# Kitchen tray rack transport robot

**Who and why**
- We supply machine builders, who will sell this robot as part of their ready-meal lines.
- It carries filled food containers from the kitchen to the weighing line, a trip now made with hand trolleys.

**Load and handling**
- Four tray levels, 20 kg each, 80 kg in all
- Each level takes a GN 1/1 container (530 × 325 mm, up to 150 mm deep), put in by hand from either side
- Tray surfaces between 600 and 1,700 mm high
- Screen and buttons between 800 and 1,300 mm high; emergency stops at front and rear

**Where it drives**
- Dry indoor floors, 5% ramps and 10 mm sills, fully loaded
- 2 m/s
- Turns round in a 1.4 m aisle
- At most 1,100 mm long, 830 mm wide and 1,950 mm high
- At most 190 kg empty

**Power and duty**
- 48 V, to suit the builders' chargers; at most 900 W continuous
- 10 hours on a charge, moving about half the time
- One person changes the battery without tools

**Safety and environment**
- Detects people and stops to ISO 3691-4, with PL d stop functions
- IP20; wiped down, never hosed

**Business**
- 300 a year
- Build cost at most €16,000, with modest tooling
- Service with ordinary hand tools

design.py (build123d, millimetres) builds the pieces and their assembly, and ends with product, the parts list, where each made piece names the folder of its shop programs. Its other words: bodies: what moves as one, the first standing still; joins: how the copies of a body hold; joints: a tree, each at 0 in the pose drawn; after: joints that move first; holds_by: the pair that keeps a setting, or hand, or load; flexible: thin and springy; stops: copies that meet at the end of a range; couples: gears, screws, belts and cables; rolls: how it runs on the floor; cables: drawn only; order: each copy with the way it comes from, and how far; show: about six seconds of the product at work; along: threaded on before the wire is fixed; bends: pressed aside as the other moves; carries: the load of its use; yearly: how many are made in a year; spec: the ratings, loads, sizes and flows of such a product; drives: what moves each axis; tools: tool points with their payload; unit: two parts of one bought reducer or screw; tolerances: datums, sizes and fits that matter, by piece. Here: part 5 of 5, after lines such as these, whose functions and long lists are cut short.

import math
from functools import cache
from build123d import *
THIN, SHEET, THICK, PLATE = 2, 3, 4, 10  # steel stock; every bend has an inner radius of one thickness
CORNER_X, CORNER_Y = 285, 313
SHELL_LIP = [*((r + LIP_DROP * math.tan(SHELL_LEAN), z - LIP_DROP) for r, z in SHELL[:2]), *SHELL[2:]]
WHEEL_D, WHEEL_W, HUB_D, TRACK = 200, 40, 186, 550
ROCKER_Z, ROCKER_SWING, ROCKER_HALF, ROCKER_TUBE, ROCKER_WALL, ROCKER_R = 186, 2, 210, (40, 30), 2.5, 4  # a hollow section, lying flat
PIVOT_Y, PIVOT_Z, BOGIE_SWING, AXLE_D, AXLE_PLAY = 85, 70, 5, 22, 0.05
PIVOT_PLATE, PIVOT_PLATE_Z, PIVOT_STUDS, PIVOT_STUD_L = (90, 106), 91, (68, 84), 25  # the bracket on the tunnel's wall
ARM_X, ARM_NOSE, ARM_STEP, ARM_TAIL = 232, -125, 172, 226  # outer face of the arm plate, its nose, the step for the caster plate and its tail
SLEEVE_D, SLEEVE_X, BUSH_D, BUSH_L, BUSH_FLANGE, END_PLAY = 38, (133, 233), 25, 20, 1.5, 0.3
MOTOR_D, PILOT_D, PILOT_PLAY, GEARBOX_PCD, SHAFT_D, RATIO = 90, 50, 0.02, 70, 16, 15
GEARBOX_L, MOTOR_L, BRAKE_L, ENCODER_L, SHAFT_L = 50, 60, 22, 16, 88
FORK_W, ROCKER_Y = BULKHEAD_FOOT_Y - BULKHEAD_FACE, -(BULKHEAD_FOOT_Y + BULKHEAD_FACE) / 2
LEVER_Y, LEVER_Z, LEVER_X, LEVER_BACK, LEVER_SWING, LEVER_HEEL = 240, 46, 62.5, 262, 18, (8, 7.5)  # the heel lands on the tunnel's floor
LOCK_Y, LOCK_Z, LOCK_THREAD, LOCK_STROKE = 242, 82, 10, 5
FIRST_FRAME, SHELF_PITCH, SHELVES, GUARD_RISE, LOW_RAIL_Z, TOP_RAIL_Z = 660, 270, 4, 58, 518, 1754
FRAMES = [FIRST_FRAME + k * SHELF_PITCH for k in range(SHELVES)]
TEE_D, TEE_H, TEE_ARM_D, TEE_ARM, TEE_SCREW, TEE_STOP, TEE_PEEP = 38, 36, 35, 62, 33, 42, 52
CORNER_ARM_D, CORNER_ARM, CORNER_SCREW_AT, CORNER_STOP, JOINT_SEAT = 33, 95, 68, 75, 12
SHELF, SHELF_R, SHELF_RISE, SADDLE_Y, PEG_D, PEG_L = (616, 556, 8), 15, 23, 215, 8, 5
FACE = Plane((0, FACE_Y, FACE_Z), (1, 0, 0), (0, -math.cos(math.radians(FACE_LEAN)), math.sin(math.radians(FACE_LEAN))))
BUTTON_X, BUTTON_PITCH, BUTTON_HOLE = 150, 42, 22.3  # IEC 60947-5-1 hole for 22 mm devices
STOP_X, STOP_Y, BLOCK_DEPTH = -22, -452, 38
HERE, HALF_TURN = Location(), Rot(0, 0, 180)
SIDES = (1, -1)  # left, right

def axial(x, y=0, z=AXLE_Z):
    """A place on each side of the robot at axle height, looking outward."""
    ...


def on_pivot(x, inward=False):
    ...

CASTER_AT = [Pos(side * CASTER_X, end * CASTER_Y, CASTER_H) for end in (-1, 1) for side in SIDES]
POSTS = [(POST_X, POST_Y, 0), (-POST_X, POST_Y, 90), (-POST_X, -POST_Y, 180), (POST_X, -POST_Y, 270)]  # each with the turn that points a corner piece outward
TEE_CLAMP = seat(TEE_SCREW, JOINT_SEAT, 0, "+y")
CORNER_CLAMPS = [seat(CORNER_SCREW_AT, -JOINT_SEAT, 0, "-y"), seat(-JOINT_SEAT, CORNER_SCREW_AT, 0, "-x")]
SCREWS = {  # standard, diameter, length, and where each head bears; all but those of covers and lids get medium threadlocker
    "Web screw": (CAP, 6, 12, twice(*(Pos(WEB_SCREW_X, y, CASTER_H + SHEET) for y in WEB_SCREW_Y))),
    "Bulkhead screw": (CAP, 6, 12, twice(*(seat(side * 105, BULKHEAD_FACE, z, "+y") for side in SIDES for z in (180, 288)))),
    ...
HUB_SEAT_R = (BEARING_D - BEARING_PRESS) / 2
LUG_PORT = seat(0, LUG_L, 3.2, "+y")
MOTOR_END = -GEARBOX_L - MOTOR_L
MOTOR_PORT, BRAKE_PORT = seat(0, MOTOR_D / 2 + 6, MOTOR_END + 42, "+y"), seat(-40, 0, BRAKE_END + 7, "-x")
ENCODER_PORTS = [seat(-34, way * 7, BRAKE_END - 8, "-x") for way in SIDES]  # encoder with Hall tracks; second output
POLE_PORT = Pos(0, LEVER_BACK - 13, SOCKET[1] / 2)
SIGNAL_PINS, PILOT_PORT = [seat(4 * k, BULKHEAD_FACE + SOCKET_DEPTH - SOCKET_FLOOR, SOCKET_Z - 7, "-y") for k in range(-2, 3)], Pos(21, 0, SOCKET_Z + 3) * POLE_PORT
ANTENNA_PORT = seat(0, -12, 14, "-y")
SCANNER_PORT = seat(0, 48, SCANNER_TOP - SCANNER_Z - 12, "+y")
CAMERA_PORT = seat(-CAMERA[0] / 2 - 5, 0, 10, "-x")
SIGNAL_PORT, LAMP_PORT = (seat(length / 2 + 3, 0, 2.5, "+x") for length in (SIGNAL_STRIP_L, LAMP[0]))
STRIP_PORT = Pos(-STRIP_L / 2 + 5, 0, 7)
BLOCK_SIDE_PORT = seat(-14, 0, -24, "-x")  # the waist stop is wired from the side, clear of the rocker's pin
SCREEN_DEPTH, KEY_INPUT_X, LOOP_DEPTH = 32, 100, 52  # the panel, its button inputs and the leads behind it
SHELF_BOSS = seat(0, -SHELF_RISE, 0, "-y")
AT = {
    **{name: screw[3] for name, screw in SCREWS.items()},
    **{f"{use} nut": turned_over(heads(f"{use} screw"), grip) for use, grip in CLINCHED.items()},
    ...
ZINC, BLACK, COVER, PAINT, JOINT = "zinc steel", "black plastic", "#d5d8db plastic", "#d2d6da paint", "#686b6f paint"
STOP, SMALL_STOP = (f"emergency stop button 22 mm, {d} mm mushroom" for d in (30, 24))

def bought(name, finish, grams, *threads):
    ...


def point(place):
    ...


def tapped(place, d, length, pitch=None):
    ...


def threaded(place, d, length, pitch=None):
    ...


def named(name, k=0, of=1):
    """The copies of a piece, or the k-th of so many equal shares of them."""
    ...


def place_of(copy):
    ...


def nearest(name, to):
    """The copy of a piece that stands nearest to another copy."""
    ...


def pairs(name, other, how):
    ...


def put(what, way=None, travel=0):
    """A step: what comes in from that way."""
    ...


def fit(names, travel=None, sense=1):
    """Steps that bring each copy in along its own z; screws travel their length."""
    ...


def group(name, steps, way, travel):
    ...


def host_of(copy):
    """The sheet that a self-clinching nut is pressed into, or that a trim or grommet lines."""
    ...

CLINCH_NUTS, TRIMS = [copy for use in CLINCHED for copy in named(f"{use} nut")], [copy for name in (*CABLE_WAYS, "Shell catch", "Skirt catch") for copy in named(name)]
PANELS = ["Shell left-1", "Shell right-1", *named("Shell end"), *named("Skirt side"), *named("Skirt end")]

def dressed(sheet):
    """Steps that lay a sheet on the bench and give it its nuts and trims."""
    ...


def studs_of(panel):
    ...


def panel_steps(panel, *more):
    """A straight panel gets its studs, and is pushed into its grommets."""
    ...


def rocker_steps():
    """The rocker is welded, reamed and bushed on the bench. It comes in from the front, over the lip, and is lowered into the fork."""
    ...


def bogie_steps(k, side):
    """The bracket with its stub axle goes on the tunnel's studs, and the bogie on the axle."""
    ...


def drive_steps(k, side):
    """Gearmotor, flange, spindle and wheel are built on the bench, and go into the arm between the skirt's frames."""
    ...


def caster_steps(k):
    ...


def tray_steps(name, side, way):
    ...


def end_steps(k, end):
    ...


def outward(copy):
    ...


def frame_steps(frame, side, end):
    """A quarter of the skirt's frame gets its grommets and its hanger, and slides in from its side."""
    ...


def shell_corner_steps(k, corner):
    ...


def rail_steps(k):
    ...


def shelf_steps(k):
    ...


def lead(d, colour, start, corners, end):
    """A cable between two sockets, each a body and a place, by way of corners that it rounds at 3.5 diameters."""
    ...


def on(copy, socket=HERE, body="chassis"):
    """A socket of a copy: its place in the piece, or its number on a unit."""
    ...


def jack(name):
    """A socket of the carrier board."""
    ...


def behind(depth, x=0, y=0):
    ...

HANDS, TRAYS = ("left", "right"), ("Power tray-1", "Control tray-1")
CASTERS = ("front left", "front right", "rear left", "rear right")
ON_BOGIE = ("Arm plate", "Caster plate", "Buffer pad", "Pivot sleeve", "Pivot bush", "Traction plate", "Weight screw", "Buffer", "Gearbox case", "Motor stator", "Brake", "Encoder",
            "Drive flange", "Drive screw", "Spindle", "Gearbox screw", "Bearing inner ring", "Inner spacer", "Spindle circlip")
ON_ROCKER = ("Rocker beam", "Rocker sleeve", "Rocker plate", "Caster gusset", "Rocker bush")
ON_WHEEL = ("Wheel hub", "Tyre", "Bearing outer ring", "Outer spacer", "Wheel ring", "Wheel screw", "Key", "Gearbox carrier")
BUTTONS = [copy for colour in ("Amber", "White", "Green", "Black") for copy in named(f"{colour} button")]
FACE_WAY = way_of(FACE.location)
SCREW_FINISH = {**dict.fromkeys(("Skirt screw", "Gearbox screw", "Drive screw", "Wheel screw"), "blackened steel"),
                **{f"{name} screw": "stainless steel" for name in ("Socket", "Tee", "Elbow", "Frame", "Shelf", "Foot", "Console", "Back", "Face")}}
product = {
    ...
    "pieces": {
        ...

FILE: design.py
        "Charge socket": bought("touch-proof charging socket M22, 60 V 25 A, with pilot contact", "#10204a plastic", 30, threaded(HERE, 22, 28, 1)),
        "Socket nut": bought("panel nut M22x1", BLACK, 3, tapped(Pos(0, 0, 4), 22, 4, 1)),
        "Stop collar": bought(STOP, "#f2d000 plastic", 14),
        "Stop head": bought(STOP, "#d0141c plastic", 18),
        "Waist stop collar": bought(SMALL_STOP, "#f2d000 plastic", 10),
        "Waist stop head": bought(SMALL_STOP, "#d0141c plastic", 12),
        "Amber button": bought("pushbutton 22 mm, amber", "#f08c14 plastic", 16),
        "White button": bought("pushbutton 22 mm, white", "white plastic", 16),
        "Green button": bought("pushbutton 22 mm, green", "#bfe8cc plastic", 16),
        "Black button": bought("pushbutton 22 mm, black", BLACK, 16),
        "Contact block": bought("clamp holder with one normally open contact module, 24 V 2 A", "#2b2d30 plastic", 24),
        "Stop block": bought("clamp holder with two positively opening, normally closed contact modules, 24 V 2 A", "#2b2d30 plastic", 34),
        "Touchscreen": bought("10.1 inch touch panel 24 V 12 W with 6 button inputs", "#14171c plastic", 950),
        "Screen stud": {"bought": "STUD M3x10"},
        "Screen nut": {"bought": "ISO4032 M3"},
        "Socket stud": {"bought": "STUD M6x16"},
        "Socket washer": bought("washer ISO 7093 M6", "stainless steel", 3),
        "Shelf washer": bought("washer ISO 7093 M6", "stainless steel", 3),
        "Dome nut": bought("flanged dome nut M6", "stainless steel", 7, tapped(Pos(0, 0, 7.2), 6, 7.2)),

        "Tee": bought("die-cast tee clamp for 28 mm tube", JOINT, 95),
        "Tee nut": {"bought": "ISO4032 M5", "finish": "stainless steel"},
        "Elbow": bought("die-cast elbow clamp for 28 mm tube", JOINT, 100, tapped(TEE_CLAMP * Pos(0, 0, -JOINT_SEAT), 5, 17)),
        "Shelf tee": bought("die-cast tee clamp with shelf boss for 28 mm tube", JOINT, 115, tapped(TEE_CLAMP * Pos(0, 0, -JOINT_SEAT), 5, 17), tapped(SHELF_BOSS, 6, 8)),
        "Corner joint": bought("die-cast corner clamp for 28 mm tube", JOINT, 230, *(tapped(p * Pos(0, 0, -JOINT_SEAT), 5, 16) for p in CORNER_CLAMPS)),
        "Corner saddle": {**bought("shelf saddle 33 mm with barbed peg", BLACK, 5), "material": "PA6"},
        "End saddle": {**bought("shelf saddle 33 mm with offset barbed peg", BLACK, 10), "material": "PA6"},
        "Middle saddle": {**bought("shelf saddle 28 mm with barbed peg", BLACK, 6), "material": "PA6"},
        **{name: {"bought": f"{kind} M{d}x{length}", "finish": SCREW_FINISH.get(name, ZINC)} for name, (kind, d, length, _) in SCREWS.items()},
    },
    "bodies": {
        "chassis": ["Tunnel-1"],
        "front rocker": [*(copy for name in ON_ROCKER for copy in named(name)), *named("Caster head", 0, 2), *named("Caster nut", 0, 2)],
        **{f"{side} bogie": [*(copy for name in ON_BOGIE for copy in named(name, k, 2)), f"Caster head-{k + 3}", f"Caster nut-{k + 3}"] for k, side in enumerate(HANDS)},
        **{f"{side} wheel": [copy for name in ON_WHEEL for copy in named(name, k, 2)] for k, side in enumerate(HANDS)},
        **{f"{side} rotor": [f"Motor rotor-{k + 1}"] for k, side in enumerate(HANDS)},
        **{f"{where} fork": [f"Caster fork-{k + 1}"] for k, where in enumerate(CASTERS)},
        **{f"{where} caster": [f"Caster wheel-{k + 1}"] for k, where in enumerate(CASTERS)},
        "lever": ["Battery lever-1", "Battery plug-1", *named("Plug pole"), *named("Plug screw"), *named("Lever pivot"), *named("Lever nut"), "Lock body-1"],
        "lock pin": ["Lock pin-1"],
    },
    "joins": [
        # MIG fillet welds; deck, stands and console are TIG welded and dressed flush
        *pairs("Pivot sleeve", "Arm plate", "weld"), *pairs("Caster plate", "Arm plate", "weld"), *pairs("Buffer pad", "Arm plate", "weld"),
        *pairs("Rocker sleeve", "Rocker beam", "weld"), *pairs("Caster gusset", "Rocker beam", "weld"),
        *([gusset, plate, "weld"] for k, plate in enumerate(named("Rocker plate")) for gusset in named("Caster gusset", k, 2)),
        *pairs("Pivot boss", "Pivot plate", "weld"), *pairs("Socket sleeve", "Socket flange", "weld"), ["Bridge-1", "Bridge base-1", "weld"],
        *pairs("Console foot", "Foot plate", "weld"), *pairs("Foot cover", "Console foot", "weld"), *pairs("Console post", "Console foot", "weld"), ["Console frame-1", "Console band-1", "weld"],
        *pairs("Deck corner", "Deck cover", "weld"), *pairs("Deck tab", "Deck cover", "weld"), *pairs("Deck stud", "Deck side", "weld"), *pairs("Deck gusset", "Deck beam", "weld"),
        *pairs("Pivot bush", "Pivot sleeve", "press"), *pairs("Rocker bush", "Rocker sleeve", "press"), *pairs("Bearing outer ring", "Wheel hub", "press"),  # the inner rings slide on, between shoulder and circlip
        *pairs("Tyre", "Wheel hub", "overmould"),  # keyed into the groove and the flutes of the bare rim
        *pairs("Board standoff", "Board tray", "press"), *pairs("Screen stud", "Console face", "press"), *pairs("Pivot stud", "Tunnel", "press"),
        *([stud, f"End shelf-{k + 1}", "press"] for k in range(2) for stud in named("Jack stud", k, 2)),
        *([copy, ("Deck beam-1", "Rear beam-1")[place_of(copy).position.Y > 0], "press"] for copy in named("Socket stud")), *([copy, host_of(copy), "press"] for copy in CLINCH_NUTS),
        *pairs("Post nut", "Console post", "crimp"),  # set with rivet-nut pliers; the bulge behind the wall is not drawn
        # A straight panel pushes on with about 40 N, and comes off with 60 N at most when it is pulled at its lower edge
        *([stud, nearest(f"{panel.split()[0]} catch", stud), "snap"] for panel in PANELS for stud in studs_of(panel)),
        *pairs("Corner stud", "Corner catch", "snap"), *pairs("Deck stud", "Deck catch", "snap"),
        *pairs("Corner saddle", "Shelf", "press"), *pairs("End saddle", "Shelf", "press"), *pairs("Middle saddle", "Shelf", "press"),
        *pairs("Shelf lip", "Shelf", "glue"),  # and the shelf screw clamps its middle
        *([lens, corner, "glue"] for lens, corner in zip(named("Corner lens"), named("Shell corner") + named("Shell scanner corner"))),
        *([strip, bracket, "glue"] for strip, bracket in zip(named("Signal strip"), named("Signal bracket"))), *pairs("Pack pad", "Pack stop", "glue"),
        ["Rear diffuser-1", "Skirt end-2", "glue"], *pairs("Camera hood", "Shell end", "glue"), *pairs("Lamp lens", "Shell end", "glue"),
        *([lamp, shelf, "glue"] for lamp, shelf in zip(named("Status lamp"), named("End shelf"))),
        *([strip, tray, "glue"] for strip, tray in zip(named("Light strip"), ("Power tray-1", "End shelf-1", "Control tray-1", "End shelf-2"))),
        *([holder, stem, "clamp"] for holder, stem in zip(named("Contact block") + named("Stop block"), [*BUTTONS, *named("Stop collar"), "Waist stop collar-1"])),
        *(pair for joint in ("Tee", "Elbow", "Corner joint") for pair in pairs(joint, "Rack post", "clamp")),
        *([tee, f"Rail-{k // 2 + 1}", "clamp"] for k, tee in enumerate(named("Tee"))), *pairs("Elbow", "Top rail", "clamp"),
        *pairs("Shelf tee", "Side tube", "clamp"), *pairs("Shelf tee", "Cross tube", "clamp"),
        *([joint, tube, "clamp"] for k in range(SHELVES) for joint, end, side in zip(named("Corner joint", k, SHELVES), (1, 1, 2, 2), (1, 2, 2, 1))
          for tube in (f"End tube-{2 * k + end}", f"Side tube-{2 * k + side}")),
    ],
    "joints": [
        {"name": "front rocker", "type": "hinge", "on": "chassis", "moves": "front rocker", "at": [0, ROCKER_Y, ROCKER_Z], "axis": [0, 1, 0], "range": [-ROCKER_SWING, ROCKER_SWING], "holds_by": "load"},
        *({"name": f"{side} bogie", "type": "hinge", "on": "chassis", "moves": f"{side} bogie", "at": point(on_pivot(sum(SLEEVE_X) / 2)[k]), "axis": [1, 0, 0],
           "range": [-BOGIE_SWING, BOGIE_SWING], "holds_by": "load"} for k, side in enumerate(HANDS)),
        *({"name": f"{side} wheel", "type": "hinge", "on": f"{side} bogie", "moves": f"{side} wheel", "at": point(axial(TRACK / 2)[k]), "axis": [1, 0, 0]} for k, side in enumerate(HANDS)),
        *({"name": f"{side} rotor", "type": "hinge", "on": f"{side} bogie", "moves": f"{side} rotor", "at": point(axial(ARM_X + MOTOR_END + MOTOR_L / 2)[k]), "axis": [1, 0, 0]} for k, side in enumerate(HANDS)),
        *({"name": f"{where} swivel", "type": "hinge", "on": "front rocker" if k < 2 else f"{HANDS[k - 2]} bogie", "moves": f"{where} fork", "at": point(CASTER_AT[k] * Pos(0, 0, -14)), "axis": [0, 0, 1]}
          for k, where in enumerate(CASTERS)),
        *({"name": f"{where} caster", "type": "hinge", "on": f"{where} fork", "moves": f"{where} caster", "at": point(AT["Caster wheel"][k]), "axis": [1, 0, 0]} for k, where in enumerate(CASTERS)),
        {"name": "battery lever", "type": "hinge", "on": "chassis", "moves": "lever", "at": [0, LEVER_Y, LEVER_Z], "axis": [-1, 0, 0], "range": [0, LEVER_SWING], "holds_by": ["Lock pin-1", "Battery gate-1"],
         "after": {"lock pin": LOCK_STROKE}},
        {"name": "lock pin", "type": "slide", "on": "lever", "moves": "lock pin", "at": point(AT["Lock pin"][0]), "axis": [-1, 0, 0], "range": [0, LOCK_STROKE]},
    ],
    "stops": [
        *({"joint": "front rocker", "at": side * ROCKER_SWING, "between": [f"Caster gusset-{2 * k + 1}", "Front bulkhead-1"]} for k, side in enumerate(SIDES)),
        *({"joint": f"{side} bogie", "at": end * BOGIE_SWING, "between": [copy, tray]}
          for k, (side, tray) in enumerate(zip(HANDS, TRAYS)) for end, copy in ((-1, f"Buffer-{2 * k + 1}"), (1, f"Arm plate-{k + 1}"))),
        {"joint": "battery lever", "at": 0, "between": ["Battery plug-1", "Battery-1"]},
        {"joint": "battery lever", "at": LEVER_SWING, "between": ["Battery lever-1", "Tunnel-1"]},
    ],
    "bends": [[f"Buffer-{2 * k + 2}", tray] for k, tray in enumerate(TRAYS)],
    "couples": [{"follows": f"{side} rotor", "drive": f"{side} wheel", "ratio": RATIO, "between": [f"Motor rotor-{k + 1}", f"Gearbox carrier-{k + 1}"], "unit": True} for k, side in enumerate(HANDS)],
    "drives": [{"joint": f"{side} wheel", "by": [f"Motor stator-{k + 1}", f"Motor rotor-{k + 1}"], "rated": 17, "peak": 35, "speed": 1146, "brake": True} for k, side in enumerate(HANDS)],
    "rolls": {"along": [0, -1, 0], "wheels": [*([f"{side} wheel", f"Tyre-{k + 1}"] for k, side in enumerate(HANDS)), *([f"{where} caster", f"Caster wheel-{k + 1}"] for k, where in enumerate(CASTERS))]},
    "tools": [{"on": shelf, "at": [0, 0, z + SHELF_RISE + SHELF[2]], "payload_kg": 20} for shelf, z in zip(named("Shelf"), FRAMES)],
    "carries": [{"on": named("Shelf"), "newtons": 800}],
    "tolerances": {"Wheel hub": {"features": [{"at": [HUB_SEAT_R, 0, WHEEL_W / 2], "size": "JS6"}]}},  # the bearing seat, 47 N6
    # Rails. 48 V, 40 A from the pack: plug, fuse block, motor controller (2 x 25 A peak, 6 mm2), then a contactor and 2.5 mm2 to each motor.
    # The front knob works the pack's own main switch, which precharges the bus before it closes: switched off, nothing outside the pack is live.
    # The plug's signal pins break before its poles, so the battery lever parts the pack without an arc. They also carry the gauge and temperature on CAN.
    # 48 V, 10 A from the fuse block to the converter; 24 V, limited to 10 A, from it to the carrier board, which has a resettable fuse for each branch.
    # Charging, 20 A through a 30 A fuse: the floor contacts are live only while the board sees the dock's voltage and closes the relay. The waist
    # socket lands behind the blocking diode, so it is dead without a charger; its pilot tells the safety controller to hold the drives off.
    # The three stops and both scanners go to the safety controller on two channels, and so does each wheel's safety encoder, which picks the field.
    # At standstill, or at once if the encoders show that the ramp is not followed, the safety controller takes away the torque twice (safe torque off
    # and the motors' contactors), and the brakes close.
    # Every field is laid out for 0.7 m/s2 and 0.2 s of reaction, 3.5 m at 2 m/s, and is held for 3 s after a stop begins, whatever the wheels then read.
    # It speeds up at 0.5 m/s2, takes bends at 1 m/s2 sideways at most, and backs at 0.3 m/s. Brakes and coils hang on safe outputs. The rear knob frees the brakes for pushing.
    # The board drives strips, lamps and charge relay, reads the sonars and speaks CAN to computer, motor controller and pack.
    # Cameras and speaker are on the computer's USB. The leads of console and rear stop part at the couplers on the end shelves.
    # Each lead of a bogie has a free run of 55 mm or more across its swing, and the pack's leads have a loop that lets the gate be laid aside.
    # The leads of sonars and knobs lie in a bight of 80 mm behind their corners, and are tied only beyond it.
    # A lead of several cores is drawn as one cable; its plugs, and the ties that hold it every 150 mm, are not drawn
    "cables": [
        lead(7, "red", on("Plug pole-1", POLE_PORT, "lever"), [(10, 249, 178), (176, 249, 178), (176, 300, 178), (114, 300, 178), (114, 300, 242), (143, 195, 287), (176, 66, 276), (186, 10, 289)], on("Fuse block-1", 1)),  # pack plus, 10 mm2
        lead(7, "black", on("Plug pole-2", POLE_PORT, "lever"), [(-10, 249, 187), (176, 249, 187), (176, 300, 187), (125, 300, 187), (125, 300, 233), (161, 204, 293), (206, 10, 286)], on("Fuse block-1", 2)),  # pack minus, 10 mm2
        lead(5, "violet", on("Battery plug-1", PILOT_PORT, "lever"), [(21, 249, 171), (172, 249, 170), (172, 300, 170), (104, 300, 170), (104, 300, 272), (-52, 144, 272), (-52, 8, 272)], jack("battery")),  # the pack's main switch, and its gauge on CAN
        lead(7, "orange", on("Motor stator-1", MOTOR_PORT, "left bogie"), [(164, 0, 188), (164, -108, 188), (104, -108, 188), (104, -108, 276), (104, -80, 304), (128, -56, 304), (150, -58, 284)], on("Contactor-1", 1)),  # left motor, 3 x 2.5 mm2
        lead(7, "orange", on("Motor stator-2", MOTOR_PORT, "right bogie"), [(-164, 0, 188), (-164, -108, 188), (-104, -108, 188), (-104, -108, 248), (-104, -56, 300), (-150, -10, 300)], on("Contactor-2", 1)),  # right motor, 3 x 2.5 mm2
        lead(7, "orange", on("Motor controller-1", 2), [(191, 77, 274), (183, 16, 297), (170, -58, 297)], on("Contactor-1", 2)),  # left phases to their contactor
        lead(7, "orange", on("Motor controller-1", 1), [(159, 77, 279), (47, 35, 289), (-74, 11, 290), (-170, -10, 299)], on("Contactor-2", 2)),  # right phases to their contactor
        lead(6, "red", on("Fuse block-1", 3), [(226, 10, 308), (191, 149, 277)], on("Motor controller-1", 6)),  # drive plus, 6 mm2
        lead(6, "black", on("Fuse block-1", 4), [(246, 10, 277), (223, 149, 277)], on("Motor controller-1", 7)),  # drive minus, 6 mm2
        lead(7, "black", on("Fuse block-1", 5), [(266, 10, 281), (254, -42, 297)], on("Charge relay-1", 5)),  # charging line, 2 x 4 mm2
        lead(6, "black", on("Fuse block-1", 6), [(286, 10, 277), (243, -150, 282)], on("Converter-1", 2)),  # 48 V to the converter, 2 x 1.5 mm2
        lead(7, "black", on("Charge socket-1", behind(28, 4)), [(154, -284, 181), (59, -288, 211), (68, -258, 244), (182, -214, 279), (212, -166, 290), (274, -74, 290)], on("Charge relay-1", 3)),  # charging socket, 2 x 2.5 mm2
        lead(5, "red", on("Ring lug-1", LUG_PORT), [(27, -227, 125), (28, -144, 208), (104, -144, 284), (184, -144, 284), (254, -74, 283)], on("Charge relay-1", 2)),  # charge contact plus, 4 mm2
        lead(5, "black", on("Ring lug-2", LUG_PORT), [(-27, -227, 121), (-28, -164, 184), (72, -164, 284), (164, -72, 284), (234, -74, 283)], on("Charge relay-1", 1)),  # charge contact minus, 4 mm2
        lead(6, "black", on("Converter-1", 1), [(171, -150, 292), (96, -150, 292), (96, -40, 292), (52, -40, 247)], jack("converter")),  # 24 V rail, 2 x 1.5 mm2
        lead(5, "green", on("Encoder-1", ENCODER_PORTS[0], "left bogie"), [(92, -58, 107), (156, -124, 107), (156, -124, 170), (112, -124, 170), (112, -124, 276), (112, 102, 276), (159, 149, 276)], on("Motor controller-1", 5)),  # left encoder and Hall sensors
        lead(5, "yellow", on("Encoder-1", ENCODER_PORTS[1], "left bogie"), [(92, -72, 93), (156, -140, 93), (156, -140, 170), (66, -128, 278), (-142, -129, 291), (-157, -134, 283)], on("Safety controller-1", 12)),  # left wheel speed, for the protective fields
        lead(4, "black", on("Brake-1", BRAKE_PORT, "left bogie"), [(107, -52, 100), (164, -108, 100), (164, -108, 168), (72, -31, 268), (-95, -52, 288), (-177, -102, 286)], on("Safety controller-1", 17)),  # left brake
        lead(5, "green", on("Encoder-2", ENCODER_PORTS[0], "right bogie"), [(-92, -58, 93), (-156, -124, 93), (-156, -124, 170), (-124, -111, 198), (-100, -43, 251), (140, 20, 265), (223, 77, 277)], on("Motor controller-1", 3)),  # right encoder and Hall sensors
        lead(5, "yellow", on("Encoder-2", ENCODER_PORTS[1], "right bogie"), [(-92, -72, 107), (-156, -140, 107), (-156, -140, 170), (-84, -169, 270), (-157, -166, 298)], on("Safety controller-1", 6)),  # right wheel speed, for the protective fields
        lead(4, "black", on("Brake-2", BRAKE_PORT, "right bogie"), [(-107, -52, 100), (-164, -108, 100), (-164, -108, 168), (-99, -64, 251), (-177, -134, 293)], on("Safety controller-1", 11)),  # right brake
        lead(5, "yellow", on("Scanner-1", SCANNER_PORT), [(300, -265, 228), (307, -249, 236), (301, -242, 265), (130, -234, 239), (-127, -236, 277), (-166, -180, 292), (-177, -166, 287)], on("Safety controller-1", 5)),  # front scanner: 24 V, safe outputs and data
        lead(5, "yellow", on("Scanner-2", SCANNER_PORT), [(-300, 221, 228), (-300, 156, 292), (-300, -60, 292), (-257, -102, 291)], on("Safety controller-1", 13)),  # rear scanner
        lead(5, "grey", on("Stop block-3", BLOCK_SIDE_PORT), [(-20, -312, 181), (-97, -282, 206), (-119, -258, 236), (-146, -216, 278), (-197, -166, 296)], on("Safety controller-1", 4)),  # waist stop, two channels
        lead(5, "grey", on("Deck coupler-1", 5), [(-58, -256, 275), (-160, -256, 276), (-212, -204, 276), (-212, -188, 292), (-237, -166, 291)], on("Safety controller-1", 2)),  # console stop, two channels
        lead(5, "grey", on("Deck coupler-1", 1), [(-58, -268, 267), (-88, -300, 268), (-112, -276, 268), (-147, -276, 303), (-147, -276, 368), (-147, -392, 368), (-147, -440, 416), (-147, -440, 940), (-165, -440, 958), (-165, -440, 1004), (-100, -440, 1004), (-22, -452, 1004)], on("Stop block-1", behind(BLOCK_DEPTH))),
        lead(4, "grey", on("Deck coupler-1", 6), [(-38, -256, 288), (-128, -256, 288), (-217, -166, 288)], on("Safety controller-1", 3)),  # reset button
        lead(4, "grey", on("Deck coupler-1", 2), [(-38, -268, 245), (-88, -268, 296), (-104, -284, 296), (-156, -283, 296), (-156, -283, 360), (-156, -388, 360), (-156, -447, 419), (-156, -447, 996), (-102, -447, 996), (-102, -474, 1021), (-150, -474, 1022)], on("Contact block-2", behind(BLOCK_DEPTH))),
        lead(5, "black", jack("console"), [(-52, -40, 272), (-20, -72, 272), (-18, -256, 271)], on("Deck coupler-1", 7)),  # 24 V to the touch panel
        lead(5, "black", on("Deck coupler-1", 3), [(-18, -268, 283), (92, -268, 284), (116, -244, 284), (147, -276, 285), (147, -276, 368), (147, -392, 368), (147, -440, 416), (147, -440, 1004), (100, -440, 1004), (35, -440, 977)], on("Touchscreen-1", behind(SHEET + SCREEN_DEPTH, 35, -30))),
        lead(5, "green", on("Router-1", 2), [(-244, -38, 279), (-184, -40, 280), (4, -228, 280), (2, -256, 251)], on("Deck coupler-1", 8)),  # Ethernet to the touch panel
        lead(5, "green", on("Deck coupler-1", 4), [(2, -268, 259), (96, -268, 260), (112, -284, 260), (156, -283, 303), (156, -283, 360), (156, -388, 360), (156, -447, 419), (156, -447, 996), (105, -447, 996), (60, -447, 980)], on("Touchscreen-1", behind(SHEET + SCREEN_DEPTH, 60, -30))),
        lead(5, "grey", on("Deck coupler-2", 8), [(-2, 256, 247), (0, 224, 280), (-256, -32, 280), (-256, -48, 296), (-257, -134, 295)], on("Safety controller-1", 7)),  # rear stop, two channels
        lead(5, "grey", on("Stop block-2", behind(BLOCK_DEPTH)), [(0, 290, 366), (0, 290, 271), (-2, 268, 247)], on("Deck coupler-2", 4)),
        lead(5, "black", jack("safety controller"), [(-52, -24, 256), (-120, -24, 256), (-120, -68, 300), (-157, -102, 299)], on("Safety controller-1", 18)),  # 24 V and status
        lead(5, "black", jack("computer"), [(-52, 40, 247), (-100, 40, 296), (-120, 40, 296), (-163, 84, 295)], on("Computer-1", 3)),  # 24 V and CAN
        lead(4, "grey", on("Motor controller-1", 4), [(255, 77, 304), (71, 32, 292), (-120, -45, 288), (-197, -102, 286)], on("Safety controller-1", 16)),  # stop signal and safe torque off, two channels
        lead(4, "grey", on("Contactor-1", 3), [(190, -58, 292), (140, -108, 292), (140, -136, 264), (-84, -136, 264), (-112, -136, 292), (-197, -134, 292)], on("Safety controller-1", 10)),  # left coil and its mirror contact
        lead(4, "grey", on("Contactor-2", 3), [(-190, -10, 288), (-216, -36, 288), (-217, -102, 288)], on("Safety controller-1", 15)),  # right coil and its mirror contact
        lead(4, "grey", on("Knob switch-1", behind(26)), [(-264, -346, 285), (-281, -252, 272), (-206, -254, 298), (-58, -287, 280), (-52, -8, 268)], jack("power switch")),  # on and off
        lead(4, "grey", on("Knob switch-2", behind(26)), [(264, 346, 285), (300, 231, 275), (190, 244, 273), (71, 134, 267), (-237, -102, 295)], on("Safety controller-1", 14)),  # brake release
        lead(4, "green", on("Computer-1", 1), [(-251, 84, 283), (-252, 68, 300), (-236, 52, 300), (-237, -134, 300)], on("Safety controller-1", 8)),  # Ethernet: scans and status
        lead(4, "green", on("Computer-1", 2), [(-207, 84, 292), (-244, 48, 292), (-244, 18, 261)], on("Router-1", 6)),  # Ethernet
        lead(4, "violet", jack("motor controller"), [(52, 24, 264), (255, 149, 271)], on("Motor controller-1", 8)),  # logic supply and CAN
        lead(4, "black", jack("router"), [(-52, 24, 268), (-212, 24, 268), (-244, -10, 270)], on("Router-1", 4)),
        lead(4, "black", jack("charge relay"), [(52, -24, 256), (168, -24, 256), (192, -24, 280), (208, -40, 280), (234, -42, 280)], on("Charge relay-1", 4)),  # coil, and the dock's voltage
        lead(3, "grey", on("Charge socket-1", behind(28, -6)), [(144, -300, 181), (66, -287, 202), (50, -266, 234), (-3, -201, 290), (-13, -189, 287), (-105, -163, 285), (-217, -134, 284)], on("Safety controller-1", 9)),  # the charger's pilot
        lead(4, "black", on("Camera-1", CAMERA_PORT), [(-79, -343, 279), (-200, -224, 280), (-200, -200, 304), (-200, 120, 304), (-163, 156, 304)], on("Computer-1", 6)),  # USB
        lead(4, "black", on("Camera-2", CAMERA_PORT), [(66, 343, 279), (64, 316, 280), (-96, 156, 280), (-124, 156, 308), (-207, 156, 308)], on("Computer-1", 5)),  # USB
        lead(3, "black", on("Speaker-1", 1), [(130, -280, 272), (80, -228, 272), (0, -228, 272), (0, 32, 272), (-16, 32, 288), (-128, 32, 288), (-251, 156, 288)], on("Computer-1", 4)),  # USB
        lead(4, "grey", on("Sonar-1", behind(20)), [(-264, -363, 254), (-284, -332, 253), (-296, -297, 224), (-58, -296, 270), (-47, -142, 275), (-52, -72, 246)], jack("front right sonar")),
        lead(4, "grey", on("Sonar-2", behind(20)), [(264, 363, 254), (289, 285, 253), (257, 288, 291), (202, 303, 266), (102, 146, 278), (52, 72, 247)], jack("rear left sonar")),
        lead(4, "grey", on("Sonar-3", behind(20)), [(264, -321, 241), (246, -331, 308), (186, -340, 271), (116, -146, 278), (52, -72, 247)], jack("front left sonar")),
        lead(4, "grey", on("Sonar-4", behind(20)), [(-264, 360, 253), (-296, 247, 248), (-171, 253, 273), (-52, 72, 250)], jack("rear right sonar")),
        lead(3, "black", on("Antenna-1", ANTENNA_PORT), [(-205, -288, 230), (-224, -288, 248), (-224, -260, 276), (-224, -84, 276), (-272, -38, 276)], on("Router-1", 1)),  # coaxial
        lead(3, "black", on("Antenna-2", ANTENNA_PORT), [(205, 288, 230), (104, 288, 228), (52, 288, 280), (-220, 16, 280), (-272, 18, 280)], on("Router-1", 5)),  # coaxial
        lead(3, "white", on("Light strip-1", STRIP_PORT), [(300, 175, 202), (168, 44, 204), (136, 44, 204), (88, 44, 252), (52, 8, 253)], jack("left strip")),
        lead(3, "white", on("Light strip-2", STRIP_PORT), [(-195, -328, 197), (-183, -321, 192), (-137, -303, 205), (-15, -193, 293), (26, -118, 285), (52, -56, 244)], jack("front strip")),
        lead(3, "white", on("Light strip-3", STRIP_PORT), [(-300, -175, 202), (-140, -160, 204), (-116, -60, 204), (-100, 30, 253), (-52, 56, 250)], jack("right strip")),
        lead(3, "white", on("Light strip-4", STRIP_PORT), [(195, 328, 194), (196, 264, 196), (88, 156, 196), (88, 92, 260), (52, 56, 260), (52, 40, 242)], jack("rear strip")),
        lead(3, "white", on("Status lamp-1", LAMP_PORT), [(-201, -342, 279), (-185, -273, 290), (-117, -137, 258), (-52, -56, 255)], jack("front lamp")),
        lead(3, "white", on("Status lamp-2", LAMP_PORT), [(203, 342, 279), (167, 252, 289), (84, 117, 287), (52, 56, 246)], jack("rear lamp")),
        lead(3, "white", on("Signal strip-1", SIGNAL_PORT), [(-273, -362, 260), (-188, -253, 269), (-146, -191, 276), (-52, -88, 246)], jack("front right signal")),
        lead(3, "white", on("Signal strip-2", SIGNAL_PORT), [(274, 361, 260), (246, 337, 267), (163, 223, 268), (52, 88, 252)], jack("rear left signal")),
        lead(3, "white", on("Signal strip-3", SIGNAL_PORT), [(346, -289, 260), (185, -117, 270), (52, -88, 246)], jack("front left signal")),
        lead(3, "white", on("Signal strip-4", SIGNAL_PORT), [(-333, 302, 260), (-250, 239, 289), (-52, 88, 261)], jack("rear right signal")),
        *(lead(4, "grey", on(f"Contact block-{k}", behind(BLOCK_DEPTH)), [FACE.from_local_coords((side * x, row * BUTTON_PITCH, -LOOP_DEPTH)) for x in (BUTTON_X, KEY_INPUT_X)],
               on("Touchscreen-1", behind(SHEET + SCREEN_DEPTH, side * KEY_INPUT_X, row * BUTTON_PITCH)))
          for k, side, row in ((1, -1, 1), (3, -1, -1), (4, 1, 1), (5, 1, 0), (6, 1, -1))),  # two cores from each button to an input of its own
    ],
    "order": [
        *dressed("Tunnel-1"), *fit("Pivot stud", PIVOT_STUD_L + 2, -1),
        *group("charge pad", [put("Charge block-1"), put(named("Charge contact"), "-z", 45), *fit("Contact screw"), *fit("Contact nut", 12)], "-z", 45), *fit("Charge block screw"),
        *fit("Terminal screw"), *fit("Ring lug", 12), *fit("Terminal washer", 12), *fit("Terminal nut", 12),
        *group("pack stop", [put("Pack stop-1"), *fit("Pack pad", 5, -1)], "+z", 130), *fit("Pack stop screw"),
        # The webs are screwed to the board tray first, and then set down where they fall in their clearance holes
        *group("spine", [*dressed("Web-1"), *group("board", [*dressed("Board tray-1"), *fit("Board standoff", 12, -1), put("Carrier board-1", "+z", 20), *fit("Board screw")], "-x", 20),
                         *group("right web", dressed("Web-2"), "-x", 20), *fit("Board tray screw")], "+z", 20),
        *fit("Web screw"),
        *group("rear bulkhead", dressed("Rear bulkhead-1"), "+y", 160), *group("front bulkhead", dressed("Front bulkhead-1"), "-y", 160),
        *fit("Bulkhead screw"), *fit("Bulkhead foot screw"),
        *rocker_steps(), *caster_steps(0), *caster_steps(1),
        *(step for k, side in enumerate(HANDS) for step in bogie_steps(k, side)),
        *(step for name, hand in (("Skirt frame", 1), ("Scanner skirt frame", -1)) for frame, side in zip(named(name), SIDES) for step in frame_steps(frame, side, side * hand)),
        *group("stop bracket", [put("Stop bracket-1"), put(["Waist stop collar-1", "Waist stop head-1"], "-y", 25), put("Stop block-3", "+y", 25),
                                put("Charge socket-1", "-y", 30), put("Socket nut-1", "+y", 30)], "-y", 70), *fit("Skirt frame screw"), *fit("Stop bracket screw"),
        *(put(copy, outward(copy), 90) for copy in named("Skirt corner")), *fit("Skirt screw"),
        *tray_steps("Power tray", 1, "+x"), *tray_steps("Control tray", -1, "-x"), *fit("Hanger screw"),
        *end_steps(0, "front"), *end_steps(1, "rear"), *fit("Cleat screw"), *fit("Power guard", 20), *fit("Guard screw"),
        # With that side jacked up and its shell panel, diffuser and skirt panel off, a drive is unplugged from below and draws out on six screws
        *(step for k, side in enumerate(HANDS) for step in drive_steps(k, side)),
        *(step for panel in (*named("Skirt side"), "Skirt end-1") for step in panel_steps(panel)),
        put("Front diffuser-1", "-y", 60), *fit("Side diffuser", 60), put("Waist corner-1", [-1, -1, 0], 60), put("Waist corner-2", [1, 1, 0], 60), *fit("Diffuser screw"),
        *group("top plate", [put("Top plate-1"), *fit("Signal bracket", 10, -1), *fit("Signal screw"), *fit("Signal strip", 5), *fit("Corner catch", 8), *fit("Corner guide", 8),
                             *fit("Pillar", 10), *fit("Pillar foot screw"), *fit("Plate grommet", 10)], "+z", 70),
        *fit("Top plate screw"), *fit("Lid", 10), *fit("Lid screw"),
        *group("rear beam", [put("Rear beam-1"), *fit(named("Socket stud", 0, 2), 18, -1)], "+z", 90),
        *group("front beam", [put("Deck beam-1"), put(named("Deck gusset"), "-z", 80), *fit(named("Socket stud", 1, 2), 18, -1), *fit("Foot nut", 5)], "+z", 90),
        *fit("Beam screw"), *fit("Pillar screw"),
        *group("deck", [put("Deck cover-1"), put(named("Deck corner"), "-z", 90), put(named("Deck tab"), "-z", 90), *fit("Deck catch", 8),
                        *group("bridge", [put("Bridge base-1"), put("Bridge-1", "+z", 10)], "+z", 10), *fit("Bridge screw"), put("Deck pin-1", "+z", 40), *fit("Pin screw"),
                        put(["Stop collar-2", "Stop head-2"], "+y", 25), put("Stop block-2", "-y", 25)], "+z", 100),
        *(step for k in range(len(POSTS)) for step in group(f"socket {k + 1}", [put(f"Socket flange-{k + 1}"), put(f"Socket sleeve-{k + 1}", "+z", 10)], "+z", 20)),
        *fit("Socket washer", 12), *fit("Dome nut", 12), put(named("Rack post"), "+z", 80), *fit("Socket screw"),
        *rail_steps(0), *(step for k in range(SHELVES) for step in shelf_steps(k)),
        *(step for k in range(2) for step in group(f"top rail {k + 1}", [put(f"Top rail-{k + 1}"), put(f"Elbow-{2 * k + 1}", "+y", 25), put(f"Elbow-{2 * k + 2}", "-y", 25),
                                                                     *fit(named("Elbow screw", k, 2))], "+z", 40)),
        *(step for k, side in enumerate(HANDS)
          for step in group(f"{side} stand", [put(f"Foot plate-{k + 1}"), put(f"Console foot-{k + 1}", "-y", 20), put(f"Console post-{k + 1}", "+z", 60),
                                              put(f"Foot cover-{k + 1}", "-y", 20), put(f"Foot grommet-{k + 1}", "+y", 8)], "-y", 20)),
        *fit("Foot screw"), *fit("Post grommet", 8), *fit("Post nut", 10),
        *group("console", [put("Console band-1"), put("Console frame-1", FACE_WAY, 20), put(["Stop collar-1", "Stop head-1"], "+z", 25), put("Stop block-1", "-z", 25)], "+z", 200),
        *fit("Console strap", 10), *fit("Console screw"),
        *group("face", [put("Console face-1"), *fit("Screen stud", 12, -1), *fit("Touchscreen", 15, -1), *fit("Screen nut", 8), *fit(BUTTONS, 25), *fit("Contact block", 25, -1)], FACE_WAY, 60),
        *fit("Face screw"), put("Console back-1", "+y", 20), *fit("Back screw"),
        # These covers come last and go first, by hand. Behind the shell panels lie the trays, sensors, lamps, couplers and the guarded fuses; none of them carries a lead.
        # A corner pulls off along its diagonal, and its sonar and knob are then unplugged; the scanner behind it is levelled there, or draws out.
        # Behind the deck's side strips lie the beam screws. With these and the pillars' foot screws out and the couplers parted, deck, rack and console
        # lift off as one with their leads in place, and the lids over the carrier board lie open.
        *(step for k, corner in enumerate(named("Shell corner") + named("Shell scanner corner")) for step in shell_corner_steps(k, corner)),
        *(step for k, side in enumerate(HANDS) for step in group(f"{side} hatch", [put(f"Deck side-{k + 1}"), *fit(named("Deck stud", k, 2), 5)], outward(f"Deck side-{k + 1}"), 50)),
        *panel_steps("Shell left-1"), *panel_steps("Shell right-1"),
        *(step for k, back in enumerate(("+y", "-y")) for step in panel_steps(f"Shell end-{k + 1}", put([f"Camera hood-{k + 1}", f"Lamp lens-{k + 1}"], back, 25))),
        # The pack passes under the shell's hem. Behind the rear hatch lies its lever; two thumb screws free the gate, which is laid aside on its leads
        put("Battery-1", "+y", 500),
        *group("gate", [put("Battery gate-1"), *group("lever", [put("Battery lever-1"), put(["Battery plug-1", *named("Plug pole")], "-y", 35), *fit("Plug screw")], "+y", 35),
                        *fit("Lever pivot", 16), *fit("Lever nut", 8), put(["Lock body-1", "Lock pin-1"], "-x", 10)], "+y", 110), *fit("Gate screw", 10),
        *panel_steps("Skirt end-2", put("Rear diffuser-1", "+y", 20)),
    ],
    "show": [
        {"light": True, "seconds": 0.5},
        {"move": {"roll": 700}, "seconds": 2},
        {"light": True, "seconds": 0.8},
        {"move": {f"{where} swivel": 180 for where in CASTERS}, "seconds": 1},
        {"move": {"roll": 0}, "seconds": 2},
    ],
    "spec": {
        "grams": 169000,
        "size": [2 * (CORNER_X + SHELL_LIP[1][0]), None, TOP_RAIL_Z + TEE_H / 2],
        "volts": 48, "watts": 900, "ip": 20, "run_hours": 10,
    },
}
